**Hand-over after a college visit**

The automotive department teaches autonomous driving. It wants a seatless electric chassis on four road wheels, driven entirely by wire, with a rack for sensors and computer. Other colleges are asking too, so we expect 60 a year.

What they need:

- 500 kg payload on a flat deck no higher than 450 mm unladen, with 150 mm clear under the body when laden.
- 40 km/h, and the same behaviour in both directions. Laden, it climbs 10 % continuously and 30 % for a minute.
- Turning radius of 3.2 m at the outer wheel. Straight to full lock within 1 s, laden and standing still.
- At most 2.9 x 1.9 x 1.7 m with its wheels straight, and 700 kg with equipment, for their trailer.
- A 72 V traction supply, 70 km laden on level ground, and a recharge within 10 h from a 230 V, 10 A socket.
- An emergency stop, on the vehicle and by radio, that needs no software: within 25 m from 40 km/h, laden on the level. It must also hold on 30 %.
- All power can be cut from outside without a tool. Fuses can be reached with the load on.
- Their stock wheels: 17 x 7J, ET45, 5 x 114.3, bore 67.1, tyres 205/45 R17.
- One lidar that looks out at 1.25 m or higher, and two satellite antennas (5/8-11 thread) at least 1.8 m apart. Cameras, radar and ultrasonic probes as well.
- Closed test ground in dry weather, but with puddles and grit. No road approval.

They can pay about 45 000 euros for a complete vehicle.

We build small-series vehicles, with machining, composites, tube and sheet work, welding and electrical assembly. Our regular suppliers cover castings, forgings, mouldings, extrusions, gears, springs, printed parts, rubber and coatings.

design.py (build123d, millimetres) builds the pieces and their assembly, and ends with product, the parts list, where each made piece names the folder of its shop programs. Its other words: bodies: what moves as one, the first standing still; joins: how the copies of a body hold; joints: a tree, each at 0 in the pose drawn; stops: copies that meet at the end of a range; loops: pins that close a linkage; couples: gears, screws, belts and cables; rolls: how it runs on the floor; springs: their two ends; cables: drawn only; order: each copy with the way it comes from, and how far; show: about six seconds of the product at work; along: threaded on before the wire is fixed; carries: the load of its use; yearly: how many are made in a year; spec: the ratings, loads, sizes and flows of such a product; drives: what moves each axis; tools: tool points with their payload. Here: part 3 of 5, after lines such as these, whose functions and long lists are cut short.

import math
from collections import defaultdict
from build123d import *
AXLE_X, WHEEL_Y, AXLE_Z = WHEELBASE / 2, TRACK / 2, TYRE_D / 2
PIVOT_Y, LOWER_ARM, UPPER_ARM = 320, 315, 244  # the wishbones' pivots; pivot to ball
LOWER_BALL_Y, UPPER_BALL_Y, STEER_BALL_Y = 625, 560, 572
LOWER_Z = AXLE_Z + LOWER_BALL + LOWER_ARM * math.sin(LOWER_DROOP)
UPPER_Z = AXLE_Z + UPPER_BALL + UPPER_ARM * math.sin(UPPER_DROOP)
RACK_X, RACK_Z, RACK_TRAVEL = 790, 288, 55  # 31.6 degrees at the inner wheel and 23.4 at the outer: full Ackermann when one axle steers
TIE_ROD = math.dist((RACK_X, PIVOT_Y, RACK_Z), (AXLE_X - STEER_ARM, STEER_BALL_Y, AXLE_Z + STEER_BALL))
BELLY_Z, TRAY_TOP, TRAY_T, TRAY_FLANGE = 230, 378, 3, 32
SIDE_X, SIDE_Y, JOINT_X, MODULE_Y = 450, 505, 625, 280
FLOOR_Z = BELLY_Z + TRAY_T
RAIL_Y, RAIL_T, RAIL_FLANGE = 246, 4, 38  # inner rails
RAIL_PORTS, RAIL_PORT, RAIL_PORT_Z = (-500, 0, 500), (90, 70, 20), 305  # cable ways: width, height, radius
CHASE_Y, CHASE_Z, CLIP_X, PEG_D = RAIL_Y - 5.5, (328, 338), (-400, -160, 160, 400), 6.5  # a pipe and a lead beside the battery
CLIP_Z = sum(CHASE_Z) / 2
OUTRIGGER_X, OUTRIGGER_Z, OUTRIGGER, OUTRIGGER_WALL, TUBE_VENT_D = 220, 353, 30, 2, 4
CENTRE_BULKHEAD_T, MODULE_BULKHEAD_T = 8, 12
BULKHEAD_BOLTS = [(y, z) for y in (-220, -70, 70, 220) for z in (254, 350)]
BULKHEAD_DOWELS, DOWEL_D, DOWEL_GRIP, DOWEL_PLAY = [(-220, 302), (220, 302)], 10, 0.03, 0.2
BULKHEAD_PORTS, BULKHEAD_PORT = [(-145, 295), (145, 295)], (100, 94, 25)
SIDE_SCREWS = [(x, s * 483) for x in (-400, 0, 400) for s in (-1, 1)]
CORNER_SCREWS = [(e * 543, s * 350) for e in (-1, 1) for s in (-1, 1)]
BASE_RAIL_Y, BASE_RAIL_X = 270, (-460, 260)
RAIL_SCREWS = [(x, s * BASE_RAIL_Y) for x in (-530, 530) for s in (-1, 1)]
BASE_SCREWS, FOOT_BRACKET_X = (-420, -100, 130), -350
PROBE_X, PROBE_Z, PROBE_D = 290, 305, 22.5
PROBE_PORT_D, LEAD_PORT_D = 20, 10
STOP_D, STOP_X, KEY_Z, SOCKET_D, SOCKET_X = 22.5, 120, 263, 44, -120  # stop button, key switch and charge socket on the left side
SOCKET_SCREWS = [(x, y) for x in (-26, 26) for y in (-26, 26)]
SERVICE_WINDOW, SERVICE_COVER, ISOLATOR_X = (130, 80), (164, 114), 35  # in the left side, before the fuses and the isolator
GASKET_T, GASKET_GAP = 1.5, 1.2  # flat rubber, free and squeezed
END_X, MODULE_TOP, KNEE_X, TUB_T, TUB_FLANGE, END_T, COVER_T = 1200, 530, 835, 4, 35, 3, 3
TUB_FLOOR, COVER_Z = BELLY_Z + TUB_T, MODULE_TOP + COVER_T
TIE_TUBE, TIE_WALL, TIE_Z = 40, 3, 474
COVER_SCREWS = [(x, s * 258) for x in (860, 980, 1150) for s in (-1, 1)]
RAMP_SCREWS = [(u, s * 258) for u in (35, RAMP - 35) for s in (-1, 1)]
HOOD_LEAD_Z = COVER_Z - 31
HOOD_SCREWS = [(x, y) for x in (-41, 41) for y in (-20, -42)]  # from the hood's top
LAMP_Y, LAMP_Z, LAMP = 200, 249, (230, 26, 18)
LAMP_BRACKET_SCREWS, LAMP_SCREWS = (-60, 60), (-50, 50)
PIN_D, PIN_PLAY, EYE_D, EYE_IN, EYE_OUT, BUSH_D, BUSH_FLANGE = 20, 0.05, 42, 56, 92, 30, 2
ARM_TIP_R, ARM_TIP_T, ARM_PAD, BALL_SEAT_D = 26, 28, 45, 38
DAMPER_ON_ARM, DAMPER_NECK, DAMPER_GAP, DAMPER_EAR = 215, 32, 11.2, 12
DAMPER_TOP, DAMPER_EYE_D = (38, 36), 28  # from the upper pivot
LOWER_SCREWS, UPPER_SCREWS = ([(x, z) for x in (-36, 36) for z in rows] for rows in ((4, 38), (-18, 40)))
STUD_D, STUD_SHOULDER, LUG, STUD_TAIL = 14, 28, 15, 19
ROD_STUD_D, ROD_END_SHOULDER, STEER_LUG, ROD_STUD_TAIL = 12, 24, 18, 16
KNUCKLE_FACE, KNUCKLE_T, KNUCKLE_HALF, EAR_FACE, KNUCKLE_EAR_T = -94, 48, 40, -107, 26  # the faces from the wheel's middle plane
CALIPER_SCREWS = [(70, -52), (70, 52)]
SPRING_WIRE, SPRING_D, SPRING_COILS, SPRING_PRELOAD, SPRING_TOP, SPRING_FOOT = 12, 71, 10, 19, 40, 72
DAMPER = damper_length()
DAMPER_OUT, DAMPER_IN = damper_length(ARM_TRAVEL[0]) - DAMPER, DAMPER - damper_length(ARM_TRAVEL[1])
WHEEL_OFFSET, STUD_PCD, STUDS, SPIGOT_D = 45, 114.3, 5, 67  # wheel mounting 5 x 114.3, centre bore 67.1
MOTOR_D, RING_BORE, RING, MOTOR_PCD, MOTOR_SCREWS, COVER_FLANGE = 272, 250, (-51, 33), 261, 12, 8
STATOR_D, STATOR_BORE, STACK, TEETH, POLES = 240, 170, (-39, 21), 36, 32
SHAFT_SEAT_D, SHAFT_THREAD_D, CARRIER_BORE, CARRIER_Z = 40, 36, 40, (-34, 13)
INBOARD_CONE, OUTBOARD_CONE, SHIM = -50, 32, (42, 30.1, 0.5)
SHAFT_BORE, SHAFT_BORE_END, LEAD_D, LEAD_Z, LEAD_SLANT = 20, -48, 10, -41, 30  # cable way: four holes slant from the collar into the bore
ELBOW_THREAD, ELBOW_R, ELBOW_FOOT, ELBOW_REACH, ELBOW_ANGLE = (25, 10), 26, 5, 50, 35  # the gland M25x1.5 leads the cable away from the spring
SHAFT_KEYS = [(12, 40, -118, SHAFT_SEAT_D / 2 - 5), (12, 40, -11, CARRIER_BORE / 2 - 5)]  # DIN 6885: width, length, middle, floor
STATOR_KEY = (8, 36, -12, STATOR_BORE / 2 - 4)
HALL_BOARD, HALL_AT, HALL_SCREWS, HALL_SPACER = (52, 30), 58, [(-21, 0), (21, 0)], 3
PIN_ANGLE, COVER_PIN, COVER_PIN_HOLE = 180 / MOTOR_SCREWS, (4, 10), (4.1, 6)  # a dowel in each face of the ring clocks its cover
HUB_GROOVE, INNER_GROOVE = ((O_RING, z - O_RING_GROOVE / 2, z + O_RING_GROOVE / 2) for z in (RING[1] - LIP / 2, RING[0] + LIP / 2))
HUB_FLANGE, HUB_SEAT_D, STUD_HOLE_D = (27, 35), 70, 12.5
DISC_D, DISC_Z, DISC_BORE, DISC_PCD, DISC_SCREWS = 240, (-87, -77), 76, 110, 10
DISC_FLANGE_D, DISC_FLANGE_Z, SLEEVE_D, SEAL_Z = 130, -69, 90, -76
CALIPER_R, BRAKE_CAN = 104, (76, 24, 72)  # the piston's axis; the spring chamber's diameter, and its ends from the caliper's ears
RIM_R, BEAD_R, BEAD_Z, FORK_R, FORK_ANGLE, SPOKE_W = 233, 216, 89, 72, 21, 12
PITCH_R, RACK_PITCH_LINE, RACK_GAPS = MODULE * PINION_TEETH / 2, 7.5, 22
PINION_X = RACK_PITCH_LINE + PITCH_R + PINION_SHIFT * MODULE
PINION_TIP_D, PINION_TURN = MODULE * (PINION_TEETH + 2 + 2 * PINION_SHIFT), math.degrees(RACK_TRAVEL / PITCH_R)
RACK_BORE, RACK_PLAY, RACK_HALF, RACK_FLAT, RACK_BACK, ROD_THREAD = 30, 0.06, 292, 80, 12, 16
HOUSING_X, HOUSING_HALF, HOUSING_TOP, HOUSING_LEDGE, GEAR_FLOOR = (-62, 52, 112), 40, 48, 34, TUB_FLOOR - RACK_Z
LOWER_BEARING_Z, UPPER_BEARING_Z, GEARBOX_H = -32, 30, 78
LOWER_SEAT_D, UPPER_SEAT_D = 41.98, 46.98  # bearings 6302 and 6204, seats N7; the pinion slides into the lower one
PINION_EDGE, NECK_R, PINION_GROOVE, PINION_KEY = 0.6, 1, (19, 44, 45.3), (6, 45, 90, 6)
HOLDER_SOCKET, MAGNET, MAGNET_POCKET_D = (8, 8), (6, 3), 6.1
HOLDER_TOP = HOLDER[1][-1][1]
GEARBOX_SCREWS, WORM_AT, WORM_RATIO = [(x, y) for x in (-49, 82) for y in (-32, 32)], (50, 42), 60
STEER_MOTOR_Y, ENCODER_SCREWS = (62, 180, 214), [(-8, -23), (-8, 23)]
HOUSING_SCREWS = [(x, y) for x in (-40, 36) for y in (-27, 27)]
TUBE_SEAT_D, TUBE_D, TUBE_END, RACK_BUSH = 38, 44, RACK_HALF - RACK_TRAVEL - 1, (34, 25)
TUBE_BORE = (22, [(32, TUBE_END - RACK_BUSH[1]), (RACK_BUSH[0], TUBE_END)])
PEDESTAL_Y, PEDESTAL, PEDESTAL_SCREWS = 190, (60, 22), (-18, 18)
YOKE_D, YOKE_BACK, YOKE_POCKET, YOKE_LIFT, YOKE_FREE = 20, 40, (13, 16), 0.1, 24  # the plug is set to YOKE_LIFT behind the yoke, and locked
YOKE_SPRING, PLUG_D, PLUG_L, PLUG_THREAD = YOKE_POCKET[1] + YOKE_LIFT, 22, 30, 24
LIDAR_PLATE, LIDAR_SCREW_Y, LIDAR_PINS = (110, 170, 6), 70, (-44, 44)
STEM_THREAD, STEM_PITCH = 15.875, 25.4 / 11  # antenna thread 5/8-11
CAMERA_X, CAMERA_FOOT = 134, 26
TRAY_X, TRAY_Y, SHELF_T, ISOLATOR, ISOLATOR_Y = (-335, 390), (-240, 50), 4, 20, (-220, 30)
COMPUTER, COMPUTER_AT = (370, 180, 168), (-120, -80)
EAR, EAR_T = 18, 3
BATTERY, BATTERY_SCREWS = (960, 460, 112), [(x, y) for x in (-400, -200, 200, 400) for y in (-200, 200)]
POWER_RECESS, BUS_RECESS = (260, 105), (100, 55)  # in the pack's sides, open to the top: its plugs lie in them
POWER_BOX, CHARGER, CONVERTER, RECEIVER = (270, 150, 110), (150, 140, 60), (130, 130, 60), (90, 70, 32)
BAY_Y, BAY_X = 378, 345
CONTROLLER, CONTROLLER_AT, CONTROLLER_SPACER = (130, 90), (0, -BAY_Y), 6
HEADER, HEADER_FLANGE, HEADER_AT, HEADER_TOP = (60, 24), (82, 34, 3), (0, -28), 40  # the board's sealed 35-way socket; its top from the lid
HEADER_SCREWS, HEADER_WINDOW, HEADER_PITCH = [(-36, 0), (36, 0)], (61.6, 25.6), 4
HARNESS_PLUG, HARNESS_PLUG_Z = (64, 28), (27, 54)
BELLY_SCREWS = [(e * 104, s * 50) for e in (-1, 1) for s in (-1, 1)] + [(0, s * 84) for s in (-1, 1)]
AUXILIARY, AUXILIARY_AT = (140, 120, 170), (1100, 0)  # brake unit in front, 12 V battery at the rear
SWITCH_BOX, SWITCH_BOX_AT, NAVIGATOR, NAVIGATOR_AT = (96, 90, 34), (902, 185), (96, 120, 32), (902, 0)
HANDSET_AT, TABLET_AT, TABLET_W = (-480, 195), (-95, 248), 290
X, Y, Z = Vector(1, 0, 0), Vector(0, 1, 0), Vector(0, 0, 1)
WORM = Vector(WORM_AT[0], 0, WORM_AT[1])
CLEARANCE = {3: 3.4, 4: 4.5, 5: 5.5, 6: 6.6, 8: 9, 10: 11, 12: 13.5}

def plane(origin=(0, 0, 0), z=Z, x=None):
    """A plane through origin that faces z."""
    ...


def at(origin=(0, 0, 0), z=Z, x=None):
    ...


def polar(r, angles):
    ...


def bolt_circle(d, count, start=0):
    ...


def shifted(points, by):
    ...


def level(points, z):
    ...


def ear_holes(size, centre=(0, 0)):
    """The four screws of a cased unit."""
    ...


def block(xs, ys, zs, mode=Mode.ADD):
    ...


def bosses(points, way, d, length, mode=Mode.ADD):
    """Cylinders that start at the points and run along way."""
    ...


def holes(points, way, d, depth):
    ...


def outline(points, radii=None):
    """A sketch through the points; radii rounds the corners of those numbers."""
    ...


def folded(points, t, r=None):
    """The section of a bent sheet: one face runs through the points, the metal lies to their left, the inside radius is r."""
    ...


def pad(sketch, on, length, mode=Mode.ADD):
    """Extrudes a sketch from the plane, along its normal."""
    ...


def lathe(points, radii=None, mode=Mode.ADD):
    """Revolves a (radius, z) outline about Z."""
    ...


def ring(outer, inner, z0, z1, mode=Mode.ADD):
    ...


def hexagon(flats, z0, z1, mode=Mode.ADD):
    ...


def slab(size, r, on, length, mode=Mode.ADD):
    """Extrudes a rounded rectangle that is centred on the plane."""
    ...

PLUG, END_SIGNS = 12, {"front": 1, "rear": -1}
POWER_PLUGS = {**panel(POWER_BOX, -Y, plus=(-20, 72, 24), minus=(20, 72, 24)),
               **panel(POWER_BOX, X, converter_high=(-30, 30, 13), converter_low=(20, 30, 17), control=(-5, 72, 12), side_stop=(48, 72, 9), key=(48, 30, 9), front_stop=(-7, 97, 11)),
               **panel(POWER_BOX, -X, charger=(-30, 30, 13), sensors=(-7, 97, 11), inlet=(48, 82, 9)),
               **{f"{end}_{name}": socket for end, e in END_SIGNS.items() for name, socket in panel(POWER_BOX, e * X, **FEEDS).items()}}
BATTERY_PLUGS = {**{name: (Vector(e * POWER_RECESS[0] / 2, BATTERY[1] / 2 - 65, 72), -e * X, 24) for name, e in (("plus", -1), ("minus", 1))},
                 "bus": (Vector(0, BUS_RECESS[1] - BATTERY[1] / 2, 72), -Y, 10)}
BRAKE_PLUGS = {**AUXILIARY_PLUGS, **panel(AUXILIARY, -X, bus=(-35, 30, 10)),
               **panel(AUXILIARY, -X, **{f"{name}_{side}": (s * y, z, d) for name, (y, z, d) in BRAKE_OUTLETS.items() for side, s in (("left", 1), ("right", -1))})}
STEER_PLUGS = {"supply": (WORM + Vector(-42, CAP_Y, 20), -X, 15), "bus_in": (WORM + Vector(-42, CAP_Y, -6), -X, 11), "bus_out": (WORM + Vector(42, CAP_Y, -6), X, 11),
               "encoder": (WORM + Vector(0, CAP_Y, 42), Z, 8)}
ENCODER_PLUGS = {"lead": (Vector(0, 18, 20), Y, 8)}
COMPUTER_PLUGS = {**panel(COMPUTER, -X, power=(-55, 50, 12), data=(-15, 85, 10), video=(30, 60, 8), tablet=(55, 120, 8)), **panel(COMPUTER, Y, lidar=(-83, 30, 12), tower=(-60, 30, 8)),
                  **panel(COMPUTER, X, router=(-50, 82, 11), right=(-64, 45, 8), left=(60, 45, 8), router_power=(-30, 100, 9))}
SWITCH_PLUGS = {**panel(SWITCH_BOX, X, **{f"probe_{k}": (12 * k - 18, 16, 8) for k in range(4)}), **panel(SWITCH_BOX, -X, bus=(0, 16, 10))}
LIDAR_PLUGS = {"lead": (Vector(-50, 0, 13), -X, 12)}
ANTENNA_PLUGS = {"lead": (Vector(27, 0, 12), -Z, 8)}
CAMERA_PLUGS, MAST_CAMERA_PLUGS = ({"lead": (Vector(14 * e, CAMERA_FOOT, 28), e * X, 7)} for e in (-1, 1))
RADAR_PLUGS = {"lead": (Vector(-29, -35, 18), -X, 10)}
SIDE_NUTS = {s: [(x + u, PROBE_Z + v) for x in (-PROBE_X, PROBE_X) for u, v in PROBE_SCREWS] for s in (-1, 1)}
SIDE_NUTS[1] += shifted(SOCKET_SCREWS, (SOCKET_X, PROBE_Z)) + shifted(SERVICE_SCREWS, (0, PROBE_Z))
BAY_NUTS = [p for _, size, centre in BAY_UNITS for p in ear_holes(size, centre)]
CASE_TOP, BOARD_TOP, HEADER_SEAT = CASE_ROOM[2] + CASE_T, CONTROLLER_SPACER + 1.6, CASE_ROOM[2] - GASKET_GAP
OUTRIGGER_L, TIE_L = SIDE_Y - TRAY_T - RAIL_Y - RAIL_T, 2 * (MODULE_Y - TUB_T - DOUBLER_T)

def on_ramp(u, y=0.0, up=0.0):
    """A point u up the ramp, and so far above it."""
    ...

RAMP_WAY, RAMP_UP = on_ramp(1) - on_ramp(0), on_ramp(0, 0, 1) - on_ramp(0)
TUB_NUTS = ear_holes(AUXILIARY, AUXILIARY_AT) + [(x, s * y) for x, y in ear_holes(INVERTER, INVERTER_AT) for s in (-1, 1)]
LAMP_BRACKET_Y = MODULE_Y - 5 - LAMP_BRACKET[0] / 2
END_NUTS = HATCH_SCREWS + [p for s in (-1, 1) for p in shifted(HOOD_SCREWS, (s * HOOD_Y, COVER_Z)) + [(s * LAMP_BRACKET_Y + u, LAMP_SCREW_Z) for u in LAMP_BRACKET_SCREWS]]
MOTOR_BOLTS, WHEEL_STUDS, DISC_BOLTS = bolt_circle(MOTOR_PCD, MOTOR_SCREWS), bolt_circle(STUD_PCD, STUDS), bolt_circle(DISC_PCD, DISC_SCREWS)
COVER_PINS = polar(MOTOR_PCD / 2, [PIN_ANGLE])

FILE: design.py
def make_rim():
    """17 x 7J, five forked spokes, a wheel nut on +x."""
    barrel = [(RIM_R, BEAD_Z), (BEAD_R, BEAD_Z), (BEAD_R, 62), (200, 52), (200, 20), (211, 0), (211, -55), (BEAD_R, -62), (BEAD_R, -BEAD_Z), (RIM_R, -BEAD_Z),
              (RIM_R, -99), (226, -101), (210, -94), (206, -55), (206, -2), (195, 18), (195, 54), (208, 68), (212, 92), (226, 101), (RIM_R, 99)]
    dish = [(0, WHEEL_OFFSET), (80, WHEEL_OFFSET), (130, 58), (212, 68), (212, 94), (130, 83), (45, 66), (0, 66)]
    tip = Vector(*polar(214, [FORK_ANGLE])[0])
    across = Z.cross(tip - X * FORK_R).normalized()
    side = [Vector(30, 15), X * FORK_R + across * 11 + X * 14, tip + across * SPOKE_W / 3, tip - across * SPOKE_W / 3]
    fork = [(p.X, p.Y) for p in side] + [(FORK_R + 17, 0)] + [(p.X, -p.Y) for p in reversed(side)]
    with BuildSketch() as spokes:
        Circle(FORK_R + 2)
        with PolarLocations(0, STUDS, 180 / STUDS):
            add(outline(fork[::-1]))
    with BuildPart() as rim:
        lathe(dish, {5: 200})
        pad(spokes.sketch, Plane.XY, 100, Mode.INTERSECT)
        lathe(barrel)
        bosses([(203, 0, 59.5)], (-0.55, 0, 0.83), 9, 36)  # the valve
        holes([(0, 0, WHEEL_OFFSET)], Z, SPIGOT_D + 0.1, 12)
        holes([(0, 0, WHEEL_OFFSET)], Z, 56, 30)
        for x, y in WHEEL_STUDS:
            pocket = outline([(0, WHEEL_OFFSET), (7, WHEEL_OFFSET), (7, 50), (10.5, 56), (15.5, 56), (15.5, 90), (0, 90)])
            revolve(Pos(x, y) * (Plane.XZ * pocket), Axis((x, y, 0), Z), mode=Mode.SUBTRACT)
    return rim.part


def make_hub_cap():
    with BuildPart() as cap:
        lathe([(26.5, 55.3), (27.7, 55.3), (28.4, 56.6), (27.9, 57), (27.9, 66), (31, 66), (31, 68), (24, 70.5), (0, 71.5), (0, 67), (26.5, 66)])
        holes([(0, 0, 69.5)], Z, 8, 2)
    return cap.part


def make_wheel_stud():
    """Its knurl bites into the hub's flange."""
    head, knurl = HUB_FLANGE
    with BuildPart() as stud:
        lathe([(0, head - 4), (9.5, head - 4), (9.5, head), (6.27, head), (6.27, knurl - 1), (6, knurl), (6, 66), (5, 67), (0, 67)])
    return stud.part


def make_wheel_nut():
    with BuildPart() as nut:
        lathe([(6, 50), (7, 50), (10.5, 56), (10.5, 58), (9, 58), (9, 74), (6, 78), (0, 79), (0, 71), (6, 71)])
        hexagon(19, 58, 72)
        holes([(0, 0, 50)], Z, 12, 21)
    return nut.part


def stator_section():
    with BuildSketch() as section:
        Circle(STATOR_BORE / 2 + 10)
        with PolarLocations(0, TEETH):
            Polygon((90, -4.5), (116, -4.5), (117, -9), (119.6, -9), (STATOR_D / 2, 0), (119.6, 9), (117, 9), (116, 4.5), (90, 4.5), align=None)
        Circle(STATOR_BORE / 2, mode=Mode.SUBTRACT)
        Rectangle(STATOR_KEY[0], STATOR_BORE / 2 + 3.3, align=(Align.CENTER, Align.MIN), mode=Mode.SUBTRACT)
    return section.sketch


def make_stator_core():
    with BuildPart() as core:
        pad(stator_section(), Plane.XY.offset(STACK[0]), STACK[1] - STACK[0])
    return core.part


def make_stator_winding():
    low, high = STACK[0] - 7, STACK[1] + 7
    with BuildPart() as winding:
        lathe([(96, low), (115, low), (115, high), (96, high)], dict.fromkeys(range(4), 5))
        with BuildSketch(Plane.XY.offset(STACK[0])):
            with PolarLocations(105, TEETH):
                Rectangle(24, 9)
        extrude(amount=STACK[1] - STACK[0], mode=Mode.SUBTRACT)
    return winding.part


def make_rotor_magnets():
    with BuildPart() as magnets:
        with BuildSketch(Plane.XY.offset(STACK[0])):
            Circle(RING_BORE / 2 - 0.05)
            Circle(STATOR_D / 2 + 1, mode=Mode.SUBTRACT)
            with PolarLocations(STATOR_D / 2 + 1, POLES):
                Rectangle(5, 2, mode=Mode.SUBTRACT)
        extrude(amount=STACK[1] - STACK[0])
    return magnets.part


def make_brake_disc():
    with BuildPart() as disc:
        ring(DISC_D, DISC_BORE, *DISC_Z)
        holes(level(DISC_BOLTS, DISC_Z[0]), Z, CLEARANCE[8], DISC_Z[1] - DISC_Z[0])
    return disc.part


def make_caliper():
    """It stands on +x, astride the disc. Springs in the chamber behind the piston apply it unless the chamber's coil has current."""
    can, start, end = BRAKE_CAN
    with BuildPart() as caliper:
        pad(outline([(78, -46), (104, -62), (126, -54), (142, -20), (142, 20), (126, 54), (104, 62), (78, 46)], dict.fromkeys(range(1, 7), 12)), Plane.XY.offset(EAR_FACE), -62 - EAR_FACE)
        bosses(level(CALIPER_SCREWS, EAR_FACE), Z, 26, 17.5)
        bosses([(CALIPER_R, 0, EAR_FACE)], -Z, 54, start)
        bosses([(CALIPER_R, 0, EAR_FACE - start)], -Z, can, end - start)
        fillet(caliper.edges().group_by(Axis.Z)[0], 6)
        holes([(0, 0, DISC_Z[0] - 0.3)], Z, DISC_D + 4, DISC_Z[1] - DISC_Z[0] + 0.6)
        holes(level(CALIPER_SCREWS, EAR_FACE), Z, 10, 17.5)
    return caliper.part


ELBOW_Z = -ELBOW_FOOT - ELBOW_R


def make_cable_elbow():
    """Its thread points to +z, and its outlet to +x. The cable's sheath ends in the outlet's seal; its cores go round the bend."""
    (d, length), knee = ELBOW_THREAD, Axis((ELBOW_R, 0, -ELBOW_FOOT), -Y)
    with BuildPart() as elbow:
        with BuildSketch(Plane.XY.offset(-ELBOW_FOOT)):
            Circle(13)
            Circle(SHAFT_BORE / 2, mode=Mode.SUBTRACT)
        revolve(axis=knee, revolution_arc=90)
        hexagon(29, -ELBOW_FOOT, 0)
        bosses([(0, 0, 0)], Z, d, length)
        pad(outline(bolt_circle(33, 6)), plane((ELBOW_R, 0, ELBOW_Z), X), ELBOW_REACH - ELBOW_R)
        holes([(0, 0, -ELBOW_FOOT)], Z, SHAFT_BORE, ELBOW_FOOT + length)
        holes([(ELBOW_R, 0, ELBOW_Z)], X, 18, ELBOW_REACH)
    return elbow.part


def make_pivot_bush():
    """z = 0 is the eye's inner face."""
    with BuildPart() as bush:
        length = EYE_OUT - EYE_IN
        lathe([(PIN_D / 2, -BUSH_FLANGE), (18, -BUSH_FLANGE), (18, 0), (BUSH_D / 2 + 0.03, 0), (BUSH_D / 2 + 0.03, length - 1), (BUSH_D / 2 - 0.5, length), (PIN_D / 2, length)])
    return bush.part


def ball_room(r, mouth):
    """The socket of a ball about the origin; it opens toward +z."""
    Sphere(r + 0.03, mode=Mode.SUBTRACT)
    lathe([(0, 0), (r * 2 * math.sin(math.radians(mouth)), r * 2 * math.cos(math.radians(mouth))), (0, r * 2 * math.cos(math.radians(mouth)))], mode=Mode.SUBTRACT)


def make_ball_socket():
    with BuildPart() as socket:
        r, foot = BALL_SEAT_D / 2 + 0.03, -ARM_TIP_T / 2
        lathe([(0, foot - 4), (15, foot - 4), (22, foot - 3), (22, foot), (r, foot), (r, 7), (r - 1, 8), (0, 8)])
        ball_room(14, 57)
    return socket.part


def ball_stud(r, d, shoulder, lug, tail):
    """Its collar and its boot are drawn as one."""
    with BuildPart() as stud:
        Sphere(r)
        top = shoulder + lug
        lathe([(0, 0), (d / 2, 0), (d / 2, shoulder - 11), (10, shoulder - 10), (12, shoulder - 5), (11, shoulder), (d / 2 - 0.02, shoulder),
               (d / 2 - 0.02, top - 4), (d / 2, top - 4), (d / 2, top + tail - 1), (d / 2 - 1, top + tail), (0, top + tail)])
    return stud.part


def make_ball_stud():
    return ball_stud(14, STUD_D, STUD_SHOULDER, LUG, STUD_TAIL)


def make_rod_end_stud():
    return ball_stud(11, ROD_STUD_D, ROD_END_SHOULDER, STEER_LUG, ROD_STUD_TAIL)


ROD_END_L, ROD_END_CRANK, SOCKET_FOOT = 70, 10, RACK_HALF - PIVOT_Y


def make_rod_end():
    """Its shank points to -x. Its socket opens toward +z, cranked back by the tie rod's slope."""
    with BuildPart() as socket:
        lathe([(0, -16), (11, -16), (16, -10), (16, 4), (13, 6.5), (0, 6.5)])
        ball_room(11, 60)
    with BuildPart() as end:
        add(socket.part, rotation=(0, -ROD_END_CRANK, 0))
        bosses([(-13, 0, -1)], -X, 11, 11)
        bosses([(-24, 0, 0)], -X, 22, ROD_END_L - 24)
        holes([(-ROD_END_L, 0, 0)], X, 14, 36)
    return end.part


def make_tie_rod():
    """From its ball, along z."""
    with BuildPart() as rod:
        Sphere(13)
        lathe([(0, 0), (6, 0), (6, 22), (7, 26), (7, TIE_ROD - ROD_END_L + 26), (0, TIE_ROD - ROD_END_L + 26)])
        hexagon(14, 130, 150)
    return rod.part


def make_rack_socket():
    with BuildPart() as socket:
        lathe([(0, SOCKET_FOOT - ROD_THREAD), (7, SOCKET_FOOT - ROD_THREAD), (7, SOCKET_FOOT), (19, SOCKET_FOOT), (19, 2), (14, 7), (0, 7)])
        for s in (-1, 1):
            block((s * 17, s * 20), (-20, 20), (SOCKET_FOOT + 2, SOCKET_FOOT + 14), Mode.SUBTRACT)
        ball_room(13, 60)
    return socket.part


ROD_SLANT, BOOT_START, BOOT_WALL = math.acos((STEER_BALL_Y - PIVOT_Y) / TIE_ROD), TUBE_END - 16 - PIVOT_Y, 1.5
BOOT_NECKS = [0.97 * d / 2 + BOOT_WALL for d in (TUBE_D, 14)]  # stretched over the rack tube and the tie rod
BOOT = [(BOOT_START, BOOT_NECKS[0]), (BOOT_START + 14, BOOT_NECKS[0]), *((BOOT_START + 22 + 5.5 * k, (35, 29)[k % 2]) for k in range(14)),
        (2, 35), (9, 28), (16, 33), (23, 26), (30, 30), (37, 22), (44, 26), (51, 18), (58, 21), (68, BOOT_NECKS[1]), (80, BOOT_NECKS[1])]


def make_boot():
    """The bellows as fitted: along z up to the rack's ball, then bent toward +x along the tie rod. Its two clips are left out."""
    def skin(inset):
        rings = []
        for s, r in BOOT:
            lean = ROD_SLANT * min(max(s / 60 + 0.5, 0), 1)
            centre = Vector(math.sin(ROD_SLANT), 0, math.cos(ROD_SLANT)) * s if s > 0 else Z * s
            rings.append(Wire.make_circle(r - inset, plane(centre, (math.sin(lean), 0, math.cos(lean)), Y)))
        return Solid.make_loft(rings, ruled=True)
    with BuildPart() as boot:
        add(skin(0))
        add(skin(BOOT_WALL), mode=Mode.SUBTRACT)
    return boot.part


DAMPER_TUBE_D, PISTON_Z, BUFFER_Z = 44, 190, 66


def damper_eye():
    bosses([(0.2 - DAMPER_GAP, 0, 0)], X, DAMPER_EYE_D, 2 * DAMPER_GAP - 0.4)
    holes([(-DAMPER_GAP, 0, 0)], X, 10.1, 2 * DAMPER_GAP)

def make_damper_rod():
    """From the upper eye along z: spring cap, buffer, rod and piston."""
    with BuildPart() as rod:
        lathe([(0, 8), (9, 8), (9, SPRING_TOP - 8), (20, SPRING_TOP - 6), (36, SPRING_TOP - 4), (36, SPRING_TOP), (23, SPRING_TOP), (23, SPRING_TOP + 6),
               (16, SPRING_TOP + 6), (14, BUFFER_Z), (7, BUFFER_Z), (7, PISTON_Z), (16.95, PISTON_Z), (16.95, PISTON_Z + 16), (0, PISTON_Z + 16)])
        damper_eye()
    return rod.part


def make_damper_tube():
    """From the lower eye along z."""
    top, r = DAMPER - BUFFER_Z - DAMPER_IN, DAMPER_TUBE_D / 2
    roof, floor = DAMPER - PISTON_Z + DAMPER_OUT, DAMPER - PISTON_Z - 16 - DAMPER_IN - 5
    with BuildPart() as tube:
        lathe([(0, 8), (10, 8), (10, 46), (r, 54), (r, top), (7.05, top), (7.05, roof), (17, roof), (17, floor), (0, floor)])
        damper_eye()
    return tube.part


def make_spring_seat():
    with BuildPart() as collar:
        r = DAMPER_TUBE_D / 2
        lathe([(r, SPRING_FOOT - 8), (36, SPRING_FOOT - 8), (36, SPRING_FOOT), (23.2, SPRING_FOOT), (23.2, SPRING_FOOT + 8), (r, SPRING_FOOT + 8)])
        holes(level(bolt_circle(72, 6), SPRING_FOOT - 8), Z, 7, 5)
    return collar.part


UNION_SHANK, UNION_NUT, UNION_THREAD = 22, 15, 10  # behind the wall and its lock nut, the pipe's nut takes ten turns


def make_hose_fitting():
    with BuildPart() as fitting:
        lathe([(1.5, -UNION_SHANK), (5, -UNION_SHANK), (5, 0), (6, 0), (6, 34), (1.5, 34)])
        hexagon(17, 0, 7)
        holes([(0, 0, 0)], Z, 3, 7)
    return fitting.part


def make_union_nut():
    """z = 0 is the union's end, against which it draws the pipe's flare."""
    with BuildPart() as nut:
        hexagon(14, -UNION_THREAD, UNION_NUT - UNION_THREAD)
        holes([(0, 0, 0)], -Z, 10, UNION_THREAD)
        holes([(0, 0, 0)], Z, 5, UNION_NUT)
    return nut.part


def make_gearbox_case():
    """Its flange lies on z = 0, about the pinion's axis."""
    with BuildPart() as case:
        block((-57, 90), (-40, 40), (0, 6))
        bosses([(0, 0, -4)], Z, UPPER_SEAT_D - 0.06, 4)
        bosses([(0, 0, 0)], Z, 100, GEARBOX_H)
        bosses([WORM - Y * 52], Y, 48, 106)
        bosses([WORM + Y * 54], Y, 80, STEER_MOTOR_Y[0] - 54)
        holes([(0, 0, -4)], Z, 36, 8)
        holes([(0, 0, 0)], Z, 32.1, GEARBOX_H)
        holes([(0, 0, WORM_AT[1] - 13)], Z, 88, 26)
        holes([WORM - Y * 46], Y, 12.1, 120)
        holes([WORM - Y * 26], Y, 26, 52)
        holes(level(GEARBOX_SCREWS, 0), Z, CLEARANCE[6], 6)
        holes(level(ENCODER_SCREWS, GEARBOX_H), -Z, 4, 9)
    return case.part


def make_worm_wheel():
    with BuildPart() as wheel:
        bosses([(0, 0, 4)], Z, 32, GEARBOX_H - 5)
        bosses([(0, 0, WORM_AT[1] - 12.9)], Z, 77.6, 25.8)
        holes([(0, 0, 0)], Z, 19, GEARBOX_H)
        block((-PINION_KEY[0] / 2, PINION_KEY[0] / 2), (-12.3, 0), (0, GEARBOX_H), Mode.SUBTRACT)
    return wheel.part


def make_worm_rotor():
    """Worm, shaft, the motor's magnet rotor and its brake's disc."""
    with BuildPart() as rotor:
        bosses([WORM - Y * 45.9], Y, 12, 45.9 + STEER_MOTOR_Y[1] - 6.1)
        bosses([WORM - Y * 22], Y, 22, 44)
        bosses([WORM + Y * 78], Y, 42, 76)
    return rotor.part


def make_steering_motor():
    """Stator, spring-applied brake and housing, with the driver in its end cap."""
    start, end, cap = STEER_MOTOR_Y
    with BuildPart() as motor:
        bosses([WORM + Y * start], Y, 78, end - start)
        block((WORM.X - 42, WORM.X + 42), (end, cap), (WORM.Z - 36, WORM.Z + 42))
        fillet(motor.edges().filter_by(Axis.Y).filter_by(lambda e: e.center().Y > end), 12)
        holes([WORM + Y * start], Y, 12.1, end - start - 6)
        holes([WORM + Y * 74], Y, 43, 84)
        plugs(STEER_PLUGS)
    return motor.part


def make_steering_encoder():
    with BuildPart() as encoder:
        bosses([(0, 0, 0)], Z, 36, 28)
        block((-14, -2), (-29, 29), (0, 3))
        holes([(0, 0, 0)], Z, 18, HOLDER_TOP + 1)
        holes(level(ENCODER_SCREWS, 0), Z, CLEARANCE[4], 3)
        plugs(ENCODER_PLUGS)
    return encoder.part


# ================================================================ Bought electrics

def plugs(sockets):
    """Keyed plugs in their sockets: (place on the case, way out, diameter)."""
    for point, way, d in sockets.values():
        bosses([Vector(point) - way * 2], way, d, PLUG + 2)


def cased(size, sockets, fins=0):
    """A unit on a base with two ears."""
    length, width, height = size
    with BuildPart() as unit:
        with BuildSketch():
            RectangleRounded(length, width, 4)
        extrude(amount=height)
        block((-length / 2 - EAR, length / 2 + EAR), (4 - width / 2, width / 2 - 4), (0, EAR_T))
        holes(level(ear_holes(size), 0), Z, CLEARANCE[5], EAR_T)
        if fins:
            with BuildSketch(Plane.XY.offset(height)):
                with GridLocations((length - 16) / fins, 0, fins, 1):
                    Rectangle((length - 16) / fins / 2, width)
            extrude(amount=-8, mode=Mode.SUBTRACT)
        plugs(sockets)
    return unit.part


ISOLATOR_HUB = 14


def make_power_box():
    """The isolator's hub and the fuses' lid look at the service window."""
    with BuildPart() as unit:
        add(cased(POWER_BOX, POWER_PLUGS))
        wall, z = POWER_BOX[1] / 2, PROBE_Z - FLOOR_Z
        bosses([(ISOLATOR_X, wall, z)], Y, 30, ISOLATOR_HUB)
        block((ISOLATOR_X - 4.3, ISOLATOR_X + 4.3), (wall, wall + ISOLATOR_HUB), (z - 4.3, z + 4.3), Mode.SUBTRACT)
        slab((60, 56), 5, plane((-25, wall, z), Y), 8)
    return unit.part


def make_isolator_handle():
    """On the service cover's outside; its square shaft reaches into the isolator's hub."""
    reach = SIDE_Y + GASKET_GAP + COVER_T - BAY_Y - POWER_BOX[1] / 2 - 3
    with BuildPart() as handle:
        lathe([(0, -14), (11, -14), (11, 0), (24, 0), (24, 5), (20, 8), (0, 8)])
        slab((52, 12), 5, Plane.XY.offset(8), 18)
        block((-4, 4), (-4, 4), (-reach, -14))
    return handle.part


def make_key_switch():
    with BuildPart() as switch:
        lathe([(0, -34), (10, -34), (10, -16), (11, -16), (11, 0), (15, 0), (14, 6), (8, 7), (8, 10), (0, 10)])
        block((-0.8, 0.8), (-4, 4), (0, 10), Mode.SUBTRACT)
    return switch.part


def make_aerial():
    with BuildPart() as aerial:
        lathe([(0, -14), (5, -14), (5, 0), (23, 0), (22, 14), (0, 15)], {4: 8})
    return aerial.part


HEADER_BARB = (8, 32, 0.6)  # width, height of its catch from the lid, and how far it stands out


def header_barbs(play=0.0, mode=Mode.ADD):
    width, z, out = HEADER_BARB
    for s in (-1, 1):
        wall = s * HEADER[1] / 2
        pad(outline([(wall - s, z - play), (wall + s * (out + play), z - play), (wall + s * (out + play), z + 1), (wall - s, z + 7)][::s]), Plane.YZ.offset(-width / 2 - play), width + 2 * play, mode)


def make_controller_socket():
    """It stands on the board; its shroud passes the case's roof, and its flange draws a gasket against it. Its pins are left out."""
    with BuildPart() as socket:
        slab(HEADER, 3, Plane.XY.offset(BOARD_TOP), HEADER_TOP - BOARD_TOP)
        slab(HEADER_FLANGE, 5, Plane.XY.offset(HEADER_SEAT), -HEADER_FLANGE[2])
        bosses(level(HEADER_SCREWS, HEADER_SEAT), -Z, 7, 9)
        holes(level(HEADER_SCREWS, HEADER_SEAT), -Z, 3, 7.5)
        header_barbs()
    return socket.part


def make_socket_gasket():
    with BuildPart() as gasket:
        slab(HEADER_FLANGE, 5, Plane.XY, GASKET_T)
        slab(HEADER_WINDOW, 3, Plane.XY, GASKET_T, Mode.SUBTRACT)
        holes(level(HEADER_SCREWS, 0), Z, CLEARANCE[3], GASKET_T)
    return gasket.part


def make_harness_plug():
    low, high = HARNESS_PLUG_Z
    with BuildPart() as shell:
        slab(HARNESS_PLUG, 5, Plane.XY.offset(low), high - low)
        slab([v + 0.2 for v in HEADER], 3, Plane.XY.offset(low), HEADER_TOP - low, Mode.SUBTRACT)
        header_barbs(0.1, Mode.SUBTRACT)
    return shell.part


def make_battery():
    length, width, height = BATTERY
    with BuildPart() as battery:
        with BuildSketch():
            RectangleRounded(length, width, 15)
            for s, (span, depth) in ((1, POWER_RECESS), (-1, BUS_RECESS)):
                with Locations((0, s * width / 2)):
                    RectangleRounded(span, 2 * depth, 10, mode=Mode.SUBTRACT)
        extrude(amount=height)
        holes(level(BATTERY_SCREWS, 0), Z, 10, 20)
        holes(level(BATTERY_SCREWS[:2] + BATTERY_SCREWS[-2:], height), -Z, 12, 20)  # for lifting eyes
        plugs(BATTERY_PLUGS)
    return battery.part


def make_brake_unit():
    """Pump block with its reservoir on top."""
    length, width, height = AUXILIARY
    with BuildPart() as unit:
        add(cased((length, width, 110), BRAKE_PLUGS))
        with BuildSketch(Plane.XY.offset(110)):
            RectangleRounded(length - 40, width - 40, 15)
        extrude(amount=height - 122)
        bosses([(0, 0, height - 12)], Z, 42, 12)
    return unit.part


COMPUTER_VENT, COMPUTER_VENT_Z, COMPUTER_BARS = (76, 88, 14), 108, ((24, 14), (-5, 2), (-42, -10))  # the bars' heights at both ends, from the vents' middle


def make_computer():
    """Four vents a side, crossed by fanned bars; its hood is screwed to its base."""
    length, width, height = COMPUTER
    with BuildSketch() as vents:
        with GridLocations(86, 0, 4, 1):
            RectangleRounded(*COMPUTER_VENT)
        for left, right in COMPUTER_BARS:
            SlotCenterPoint((0, (left + right) / 2), (length / 2, right), 6, mode=Mode.SUBTRACT)
    with BuildPart() as computer:
        add(cased(COMPUTER, COMPUTER_PLUGS))
        for s in (-1, 1):
            pad(vents.sketch, plane((0, s * width / 2, COMPUTER_VENT_Z), s * Y, -s * X), -8, Mode.SUBTRACT)
            heads = [(x, s * width / 2, z) for x in (12 - length / 2, 0, length / 2 - 12) for z in (12, height - 8)]
            bosses(heads, s * Y, 7, 2)
            holes(heads, s * Y, 2.5, 2)
    return computer.part


def make_switch_box():
    """Ribbed on both long sides."""
    length, width, height = SWITCH_BOX
    with BuildPart() as unit:
        add(cased(SWITCH_BOX, SWITCH_PLUGS))
        with BuildSketch(Plane.XY.offset(height)):
            with GridLocations(8, width, 11, 2):
                Rectangle(4, 6)
        extrude(amount=EAR_T - height, mode=Mode.SUBTRACT)
    return unit.part


def make_isolator():
    with BuildPart() as isolator:
        bosses([(0, 0, -8)], Z, 6, 8)
        bosses([(0, 0, 0)], Z, 25, ISOLATOR)
        holes([(0, 0, ISOLATOR)], -Z, 6, 10)
    return isolator.part


def make_lidar():
    with BuildPart() as lidar:
        lathe([(0, 0), (50, 0), (50, 26), (47, 26), (47, 90), (50, 90), (50, 98), (46, 102), (0, 102)])
        holes([(0, 0, 0)], Z, 6, 10)
        holes([(x, 0, 0) for x in LIDAR_PINS], Z, 4.05, 6)
        plugs(LIDAR_PLUGS)
    return lidar.part


def make_lidar_window():
    with BuildPart() as window:
        ring(99.6, 94, 26, 90)
    return window.part


def make_antenna():
    with BuildPart() as antenna:
        with BuildSketch(Plane.XZ):
            with BuildLine():
                Polyline((0, 70), (0, 0), (16, 0), (18, 8), (36, 14), (42, 26), (72, 34), (75, 38), (75, 42))
                TangentArc((0, 70), (75, 42), tangent=(1, 0))
            make_face()
        revolve(axis=Axis.Z)
        holes([(0, 0, 0)], Z, STEM_THREAD, 22)
        plugs(ANTENNA_PLUGS)
    return antenna.part


def camera(way, sockets):
    """Its foot's screw is at the origin."""
    with BuildPart() as unit:
        block((-12, 12), (-10, CAMERA_FOOT + 12), (0, 4))
        block((-14, 14), (CAMERA_FOOT - 14, CAMERA_FOOT + 14), (4, 42))
        bosses([Vector(0, CAMERA_FOOT, 28) + way * 14], way, 18, 20)
        holes([(0, 0, 0)], Z, CLEARANCE[6], 4)
        plugs(sockets)
    return unit.part


def make_camera():
    return camera(X, CAMERA_PLUGS)


def make_mast_camera():
    return camera(Z, MAST_CAMERA_PLUGS)


RADAR_Z, RADAR_SCREWS = 822, (-40, 40)


def make_radar():
    with BuildPart() as radar:
        block((-50, 50), (-13, 13), (0, 4))
        with BuildSketch(Plane.XY.offset(4)):
            RectangleRounded(58, 110, 6)
        extrude(amount=26)
        holes([(u, 0, 0) for u in RADAR_SCREWS], Z, CLEARANCE[6], 4)
        plugs(RADAR_PLUGS)
    return radar.part


def make_probe():
    with BuildPart() as probe:
        lathe([(0, -18), (10, -18), (10, -14), (11, -14), (11, 0), (18, 0), (17, 4), (8, 5), (8, 4), (0, 4)])
    return probe.part


def make_strip_lamp():
    """It hangs under y = 0 and shines along +z."""
    length, height, depth = LAMP
    with BuildPart() as lamp:
        with BuildSketch(Plane.XY.offset(-depth / 2)):
            with Locations((0, -height / 2)):
                RectangleRounded(length, height, 7)
        extrude(amount=depth)
        fillet(lamp.edges().group_by(Axis.Z)[-1], 4)
        holes([(u + LAMP_BRACKET_Y - LAMP_Y, 0, 0) for u in LAMP_SCREWS], -Y, 5, 9)
    return lamp.part


def make_headlamp():
    """Its foot takes the holes of a probe hood."""
    with BuildPart() as lamp:
        block((-49, 49), (-50, -12), (0, 3))
        bosses([(0, -29, 3)], Z, 24, 30)
        holes([(0, HOOD_LEAD_Z - COVER_Z, 0)], Z, LEAD_PORT_D + 6, 3.5)
        body = outline([(0, 26), (30, 26), (30, 88), (26, 88), (26, 85), (0, 87)], {1: 20})
        revolve(Pos(0, -17) * (Plane.XZ * body), Axis((0, -17, 0), Z))
        holes(level(HOOD_SCREWS, 0), Z, CLEARANCE[5], 3)
    return lamp.part


def make_stop_button():
    with BuildPart() as button:
        lathe([(0, -34), (10, -34), (10, -16), (11, -16), (11, 0), (15, 0), (15, 8), (9, 10), (9, 18), (20, 18), (20, 25), (14, 30), (0, 31)])
    return button.part


LOCK_DEPTH, CAM_T, CAM_SQUARE = 18, 3, 7


def make_lock():
    with BuildPart() as lock:
        lathe([(7.05, -14), (11, -14), (11, 0), (14, 0), (13, 4), (7.05, 4)])
    return lock.part


BARREL_END = 0.2 - LOCK_DEPTH - CAM_T


def make_lock_barrel():
    with BuildPart() as barrel:
        lathe([(0, -LOCK_DEPTH), (8, -LOCK_DEPTH), (8, -14.05), (7, -14.05), (7, 4.05), (8, 4.05), (8, 10), (0, 10)])
        block(*[(-CAM_SQUARE / 2, CAM_SQUARE / 2)] * 2, (BARREL_END, -LOCK_DEPTH))
        holes([(0, 0, BARREL_END)], Z, 5, 10)
        block((-0.8, 0.8), (-4, 4), (0, 10), Mode.SUBTRACT)
    return barrel.part


def make_lock_cam():
    """Cranked, to bear on the back of the end plate."""
    rise = LOCK_DEPTH - COVER_T - END_T - 0.3
    with BuildPart() as cam:
        pad(folded([(9, 0), (-21, 0), (-21, rise), (-36, rise)], CAM_T, 1), Plane.YZ.offset(-9), 18)
        block(*[(-CAM_SQUARE / 2 - 0.03, CAM_SQUARE / 2 + 0.03)] * 2, (-CAM_T, 0), Mode.SUBTRACT)
    return cam.part


def make_charge_socket():
    with BuildPart() as socket:
        with BuildSketch():
            RectangleRounded(66, 66, 7)
        extrude(amount=EAR_T)
        bosses([(0, 0, -24)], Z, SOCKET_D - 1, 24)
        bosses([(0, 0, EAR_T)], Z, 52, 16)
        holes(level(SOCKET_SCREWS, 0), Z, CLEARANCE[5], EAR_T)
    return socket.part


def make_handset():
    """A radio handset with two sticks between its guard handles."""
    with BuildPart() as handset:
        with BuildSketch():
            RectangleRounded(250, 110, 25)
        extrude(amount=95)
        with BuildSketch(Plane.YZ.offset(-130), Plane.YZ.offset(108)):
            with Locations((0, 105)):
                RectangleRounded(110, 110, 36)
            with Locations((0, 120)):
                RectangleRounded(70, 38, 17, mode=Mode.SUBTRACT)
        extrude(amount=22)
        bosses([(x, 0, 95) for x in (-55, 55)], Z, 34, 10)
        bosses([(x, 0, 105) for x in (-55, 55)], Z, 12, 34)
    return handset.part


def make_tablet():
    """On its kickstand, with the keyboard toward +y."""
    section = [(-95, 0), (-92, 0), (-23, 103), (18, 0), (215, 0), (215, 5), (27, 5), (-52, 208), (-60, 205), (-24, 109)]
    with BuildPart() as tablet:
        pad(outline(section), Plane.YZ.offset(-TABLET_W / 2), TABLET_W)
    return tablet.part


# ================================================================ Layout: where each copy stands, and when it goes in

places, bodies = defaultdict(list), defaultdict(list, frame=[])
order, joins, joints, loops, couples, springs, stops, drives, wheels, cables = ([] for _ in range(10))


def numbers(vector):
    return [round(v, 4) for v in Vector(vector)]


class Bench:
    """A frame of reference in which copies are placed, with the list of steps that puts them there."""

    def __init__(self, frame=Location(), body="frame", steps=order):
        self.frame, self.body, self.steps = frame, body, steps

    def within(self, frame=Location(), body=None):
        return Bench(self.frame * frame, body or self.body, self.steps)

    def aside(self, frame=Location(), body=None):
        """For a group that is built apart."""
        return Bench(self.frame * frame, body or self.body, [])

    def point(self, *p):
        return numbers((self.frame * Pos(*p)).position)

    def way(self, v):
        return numbers((self.frame * Pos(v)).position - self.frame.position)

    def place(self, piece, spots=Location(), body=None):
        names = []
        for spot in spots if isinstance(spots, list) else [spots]:
            places[piece].append(self.frame * spot)
            names.append(f"{piece}-{len(places[piece])}")
        bodies[body or self.body] += names
        return names

    def step(self, names, way=None, travel=None, **more):
        """way is where it comes from, or a list of moves from its place outward."""
        move = {} if way is None else {"path": [self.way(v) for v in way]} if isinstance(way, list) else {"from": self.way(way.normalized()), "travel": travel}
        self.steps.append({"put": names, **move, **more})
        return names

    def put(self, piece, spots=Location(), way=None, travel=None, body=None, **more):
        return self.step(self.place(piece, spots, body), way, travel, **more)

    def drive(self, piece, points, out, travel=20, body=None):
        """Screws, nuts or inserts that come in along their own axis; travel may be their whole way."""
        return self.put(piece, [at(p, out) for p in points], travel if isinstance(travel, list) else out, travel, body)

    def mount(self, name, group, way, travel=None):
        self.steps.append({"group": name, "steps": group.steps})
        self.step([f"@{name}"], way, travel)

    def joint(self, name, kind, on, moves, point, axis, **more):
        joints.append({"name": name, "type": kind, "on": on, "moves": moves, "at": self.point(point), "axis": self.way(axis), **more})

    def clinch(self, sheet, d, points, out, aside=None):
        """Self-clinching nuts, pressed into the face of a sheet that looks toward out; under a flange they come from aside."""
        join(self.drive(f"Clinch nut M{d}", points, out, [out * 10, aside] if aside else 6), sheet, "press")

    def earth(self, point, out, t, ways):
        """A screw through bare sheet from behind, with ring terminals that point those ways, and a locking nut."""
        self.drive("Button screw M5x12", [Vector(point) - out * t], -out, 14)
        for k, way in enumerate(ways):
            self.put("Ring terminal", at(Vector(point) + out * k, out, way), [out * 15, X * 35])
        self.drive("Lock nut M5", [Vector(point) + out * len(ways)], out, [out * 15, X * 35])

    def unit(self, piece, size, centre, z, way=Z, travel=200, screw="M5x8"):
        """A cased unit and its four screws."""
        name = self.put(piece, Pos(*centre, z), way, travel)
        self.drive(f"Button screw {screw}", level(ear_holes(size, centre), z + EAR_T), Z, 12)
        return name


def join(firsts, seconds, how):
    joins.extend([a, b, how] for a in firsts for b in seconds)


def bearing(bench, name, z, inner_body, outer_body, way, travel):
    inner, outer = bench.place(f"Inner race {name}", Pos(0, 0, z), inner_body), bench.place(f"Outer race {name}", Pos(0, 0, z), outer_body)
    bench.step(inner + outer, way, travel)
    return inner, outer


def centre_box(car):
    tray = car.put("Centre tray")
    car.clinch(tray, 5, level(BAY_NUTS, BELLY_Z), -Z)
    car.clinch(tray, 5, level(shifted(BELLY_SCREWS, CONTROLLER_AT), FLOOR_Z), Z)
    for s in (-1, 1):
        car.clinch(tray, 5, [(x, s * (SIDE_Y - TRAY_T), z) for x, z in SIDE_NUTS[s]], -s * Y)
        car.clinch(tray, 6, [(x, y, TRAY_TOP - TRAY_T) for x, y in SIDE_SCREWS + CORNER_SCREWS if s * y > 0], -Z, -s * Y * 60)
    ties = {s: car.put("Outrigger", [at((e * OUTRIGGER_X, s * (RAIL_Y + RAIL_T), OUTRIGGER_Z), s * Y, -s * X) for e in (-1, 1)], [-s * Y * 40, Z * 60]) for s in (-1, 1)}
    rails = []
    for s in (-1, 1):
        angle = car.aside()
        rails += angle.put("Inner rail", Pos(0, s * RAIL_Y) * Rot(0, 0, 90 - 90 * s))
        angle.clinch(rails[-1:], 6, [(x, s * BASE_RAIL_Y, TRAY_TOP - RAIL_T) for x in sorted({*BASE_SCREWS, *(x for x, _ in RAIL_SCREWS)})], -Z)
        car.mount(f"inner rail {len(rails)}", angle, Z, 160)
        join(tray + rails[-1:], ties[s], "weld")
    walls = [car.within(turned).put("Centre bulkhead", at((JOINT_X - CENTRE_BULKHEAD_T, 0, 0), X, Y), X, 30)[0] for turned in ENDS.values()]
    join(rails + walls, tray, "weld")
    join(rails, walls, "weld")
    for s, rail in zip((-1, 1), rails):
        car.drive("Rail port trim", [(x, s * (RAIL_Y + RAIL_T), RAIL_PORT_Z) for x in RAIL_PORTS], s * Y, 10)
        join(car.drive("Pipe clip", [(x, s * RAIL_Y, CLIP_Z) for x in CLIP_X], -s * Y, 14), [rail], "snap")


def module_frame(end, name):
    frame = end.aside()
    tub = frame.put("Module tub")
    frame.clinch(tub, 5, level(TUB_NUTS, BELLY_Z), -Z)
    for s in (-1, 1):
        frame.clinch(tub, 5, [(x, y, MODULE_TOP - TUB_T) for x, y in COVER_SCREWS if s * y > 0], -Z, -s * Y * 40)
        frame.clinch(tub, 5, [on_ramp(u, y, -TUB_T) for u, y in RAMP_SCREWS if s * y > 0], -RAMP_UP, -s * Y * 40)
    wall = frame.put("Module bulkhead", at((JOINT_X, 0, 0), X, Y), -X, 30)
    doublers = [frame.put("Doubler", at((AXLE_X, s * TIE_L / 2, 0), s * Y, -s * X), -s * Y, 40)[0] for s in (-1, 1)]
    tie = frame.put("Tie tube", at((AXLE_X, -TIE_L / 2, TIE_Z), Y, -X), X, 290)
    face = frame.aside()
    plate = face.put("End plate", at((END_X - END_T, 0, 0), X, Y))
    face.clinch(plate, 5, [(END_X - END_T, y, z) for y, z in END_NUTS], -X)
    frame.mount(f"{name} end plate", face, X, 20)
    join(wall + doublers + plate, tub, "weld")  # from inside, so that the bulkhead's face stays flat
    join(doublers, tie, "weld")
    dowels = frame.put("Dowel 10x20", [at((JOINT_X - CENTRE_BULKHEAD_T, y, z), X) for y, z in BULKHEAD_DOWELS], -X, 20)
    join(dowels, wall, "press")
    end.mount(f"{name} module", frame, X, 40)
    end.drive("Cap screw M12x20", [(JOINT_X - CENTRE_BULKHEAD_T, y, z) for y, z in BULKHEAD_BOLTS], -X, 25)
    end.drive("Bulkhead port trim", [(JOINT_X - CENTRE_BULKHEAD_T, y, z) for y, z in BULKHEAD_PORTS], -X, 25)


def steering_gear(end, name):
    """Motor, worm and wheel turn the pinion, which moves the rack."""
    gear = end.within(Pos(RACK_X, 0, RACK_Z))
    rack_body, pinion_body, rotor_body = f"{name} rack", f"{name} pinion", f"{name} steering rotor"
    case = gear.aside()
    housing = case.put("Pinion housing")
    lower = bearing(case.within(Pos(PINION_X, 0)), "6302", LOWER_BEARING_Z, pinion_body, "frame", Z, 85)
    for s in (-1, 1):
        tube = case.put("Rack tube", at(z=s * Y), s * Y, 25)
        join(case.put("Rack bush", at((0, s * TUBE_BORE[1][0][1], 0), s * Y), s * Y, 30) + housing, tube, "press")
        case.put("Rack pedestal", at((0, s * PEDESTAL_Y, 0), -Y, X), s * Y, 60)
    gear.mount(f"{name} steering housing", case, Z, 320)
    gear.drive("Button screw M8x16", level(HOUSING_SCREWS + [(x, s * PEDESTAL_Y) for x in PEDESTAL_SCREWS for s in (-1, 1)], GEAR_FLOOR - TUB_T), -Z)
    rack = gear.put("Rack", at(z=Y), Y, 600, rack_body)
    gear.put("Yoke", at(z=X), -X, 55)
    gear.put("Yoke spring", at((YOKE_POCKET[1] - YOKE_BACK, 0, 0), -X), -X, 45)
    gear.drive("Yoke plug", [(-YOKE_BACK - YOKE_LIFT - PLUG_L, 0, 0)], -X, 25)
    gear.drive("Thin nut M22", [(HOUSING_X[0], 0, 0)], -X, 12)
    shaft = gear.aside(Pos(PINION_X, 0), pinion_body)
    pinion = shaft.put("Pinion")
    upper = bearing(shaft, "6204", UPPER_BEARING_Z, pinion_body, "frame", Z, 100)
    shaft.put("Circlip 20", Pos(0, 0, PINION_GROOVE[1]), Z, 90)
    shaft.put("Key 6x6x45", at((0, -PINION_KEY[3], PINION_KEY[2]), -Y, Z), -Y, 10)
    tip = shaft.within(Pos(0, 0, HOUSING_TOP + GEARBOX_H))
    holder = tip.put("Magnet holder", way=Z, travel=10)
    join(pinion + tip.put("Encoder magnet", Pos(0, 0, HOLDER_TOP - MAGNET[1]), Z, 10), holder, "glue")
    gear.mount(f"{name} pinion", shaft, Z, 90)
    join(upper[0], pinion, "press")
    join(lower[1] + upper[1], housing, "press")
    box = gear.within(Pos(PINION_X, 0, HOUSING_TOP))
    motor, rotor, wheel = box.place("Steering motor"), box.place("Worm rotor", body=rotor_body), box.place("Worm wheel", body=pinion_body)
    box.step(box.place("Gearbox case") + motor + rotor + wheel, Z, 220)
    box.drive("Cap screw M6x16", level(GEARBOX_SCREWS, 6), Z)
    box.put("Steering encoder", Pos(0, 0, GEARBOX_H), Z, 20)
    box.drive("Cap screw M4x10", level(ENCODER_SCREWS, GEARBOX_H + 3), Z, 12)
    gear.joint(f"{name} steering", "hinge", "frame", pinion_body, (PINION_X, 0, 0), Z, range=[-round(PINION_TURN), round(PINION_TURN)])
    gear.joint(f"{name} rack", "slide", "frame", rack_body, (0, 0, 0), Y, range=[-RACK_TRAVEL - 1, RACK_TRAVEL + 1])
    box.joint(f"{name} steering rotor", "hinge", "frame", rotor_body, WORM, Y)
    couples.append({"follows": f"{name} rack", "drive": f"{name} steering", "ratio": -math.radians(PITCH_R), "between": rack + pinion})
    couples.append({"follows": f"{name} steering rotor", "drive": f"{name} steering", "ratio": WORM_RATIO, "between": rotor + wheel, "unit": True})
    # 1.6 N m at 3000 rpm through 60:1 at 63 %: 4.6 kN at the rack, which steers the laden tyres at rest with the brakes on, to lock in 0.8 s.
    # The driver limits the peak to 6.9 kN. Without current the motor's brake holds the wheels at their angle
    drives.append({"joint": f"{name} steering", "by": motor + rotor, "rated": 60, "peak": 90, "speed": 300, "brake": True})


def hub_motor(motor, wheel_body, spin, fixed_name):
    """Built on its shaft; spin is the angle at which the wheel stands. Cones and cups are pressed home apart, so that no force passes the rollers."""
    rotor = motor.within(Rot(0, 0, spin), wheel_body)
    inboard, outboard = at((0, 0, INBOARD_CONE), -Z), Pos(0, 0, OUTBOARD_CONE)
    shaft = motor.put("Motor shaft")
    join(motor.put("Cone 32010X", inboard, -Z, 120), shaft, "press")
    motor.put("Key 12x8x40", [at((0, -floor, middle), -Y, Z) for _, _, middle, floor in SHAFT_KEYS], -Y, 20)
    stator = motor.aside()
    carrier, core = stator.put("Stator carrier"), stator.place("Stator core")
    stator.put("Key 8x7x36", at((0, STATOR_KEY[3], STATOR_KEY[2]), Y, Z), Y, 10)
    stator.step(core + stator.place("Stator winding"), -Z, 70)
    board = stator.within(at((0, HALL_AT, CARRIER_Z[0]), -Z))
    board.drive("Board spacer 3", level(HALL_SCREWS, 0), Z, 15)
    board.put("Hall board", Pos(0, 0, HALL_SPACER), Z, 15)
    board.drive("Cap screw M3x10", level(HALL_SCREWS, HALL_SPACER + 1.6), Z, 15)
    motor.mount(f"{fixed_name} stator", stator, Z, 100)
    join(core + shaft, carrier, "press")
    motor.put("Circlip 40", Pos(0, 0, CARRIER_Z[1]), Z, 40)
    motor.put("Bearing shim", Pos(0, 0, OUTBOARD_CONE - SHIM[2]), Z, 20)
    join(motor.put("Cone 32006X", outboard, Z, 20), shaft, "press")
    lid = rotor.aside()
    disc_hub = lid.put("Disc hub")
    join(lid.put("Cup 32010X", inboard, Z, 25) + lid.put("Shaft seal", Pos(0, 0, SEAL_Z - 8), -Z, 12), disc_hub, "press")
    lid.put("Inner cover", way=Z, travel=25)  # on face sealant
    lid.put("O-ring", Pos(0, 0, sum(INNER_GROOVE[1:]) / 2), Z, 8)
    lid.put("Brake disc", way=-Z, travel=15)
    lid.drive("Button screw M8x30", level(DISC_BOLTS, DISC_Z[0]), -Z, 35)
    rotor.mount(f"{fixed_name} inner cover", lid, -Z, 120)
    drum = rotor.aside()
    iron = drum.put("Rotor ring")
    join(drum.put("Rotor magnets", way=Z, travel=80), iron, "glue")
    for z, out in zip(RING, (-Z, Z)):
        join(drum.drive("Dowel 4x10", level(COVER_PINS, z - out.Z * COVER_PIN[1] / 2), out, 8), iron, "press")
    # The ring goes over the stator in a fixture that holds it, the inner cover and the shaft on one axis against the magnets' pull, until the hub cover is screwed on
    rotor.mount(f"{fixed_name} rotor", drum, Z, 110)
    flange = rotor.aside()
    hub = flange.put("Wheel hub")
    join(flange.put("Cup 32006X", outboard, -Z, 25) + flange.put("Wheel stud", [Pos(x, y) for x, y in WHEEL_STUDS], -Z, 45), hub, "press")
    join(flange.put("Hub cover", way=Z, travel=45), hub, "press")  # on face sealant
    flange.put("O-ring", Pos(0, 0, sum(HUB_GROOVE[1:]) / 2), -Z, 8)
    rotor.mount(f"{fixed_name} hub", flange, Z, 30)
    rotor.drive("Cap screw M5x100", level(MOTOR_BOLTS, RING[1] + COVER_FLANGE), Z, 105)
    return core, iron


def wheel_side(end, s):
    """About the axle: y outward, and s * x toward the vehicle's end."""
    return end.within(Pos(AXLE_X, 0) * Rot(0, 0, 90 - 90 * s))


def pivot_mounts(side):
    for piece, z, screws in (("Lower mount", LOWER_Z, LOWER_SCREWS), ("Upper mount", UPPER_Z, UPPER_SCREWS)):
        side.put(piece, Pos(0, PIVOT_Y, z), Y, 30)
        side.drive("Cap screw M10x30", [(x, TIE_L / 2, z + up) for x, up in screws], -Y, [-Y * 70, Z * 350])
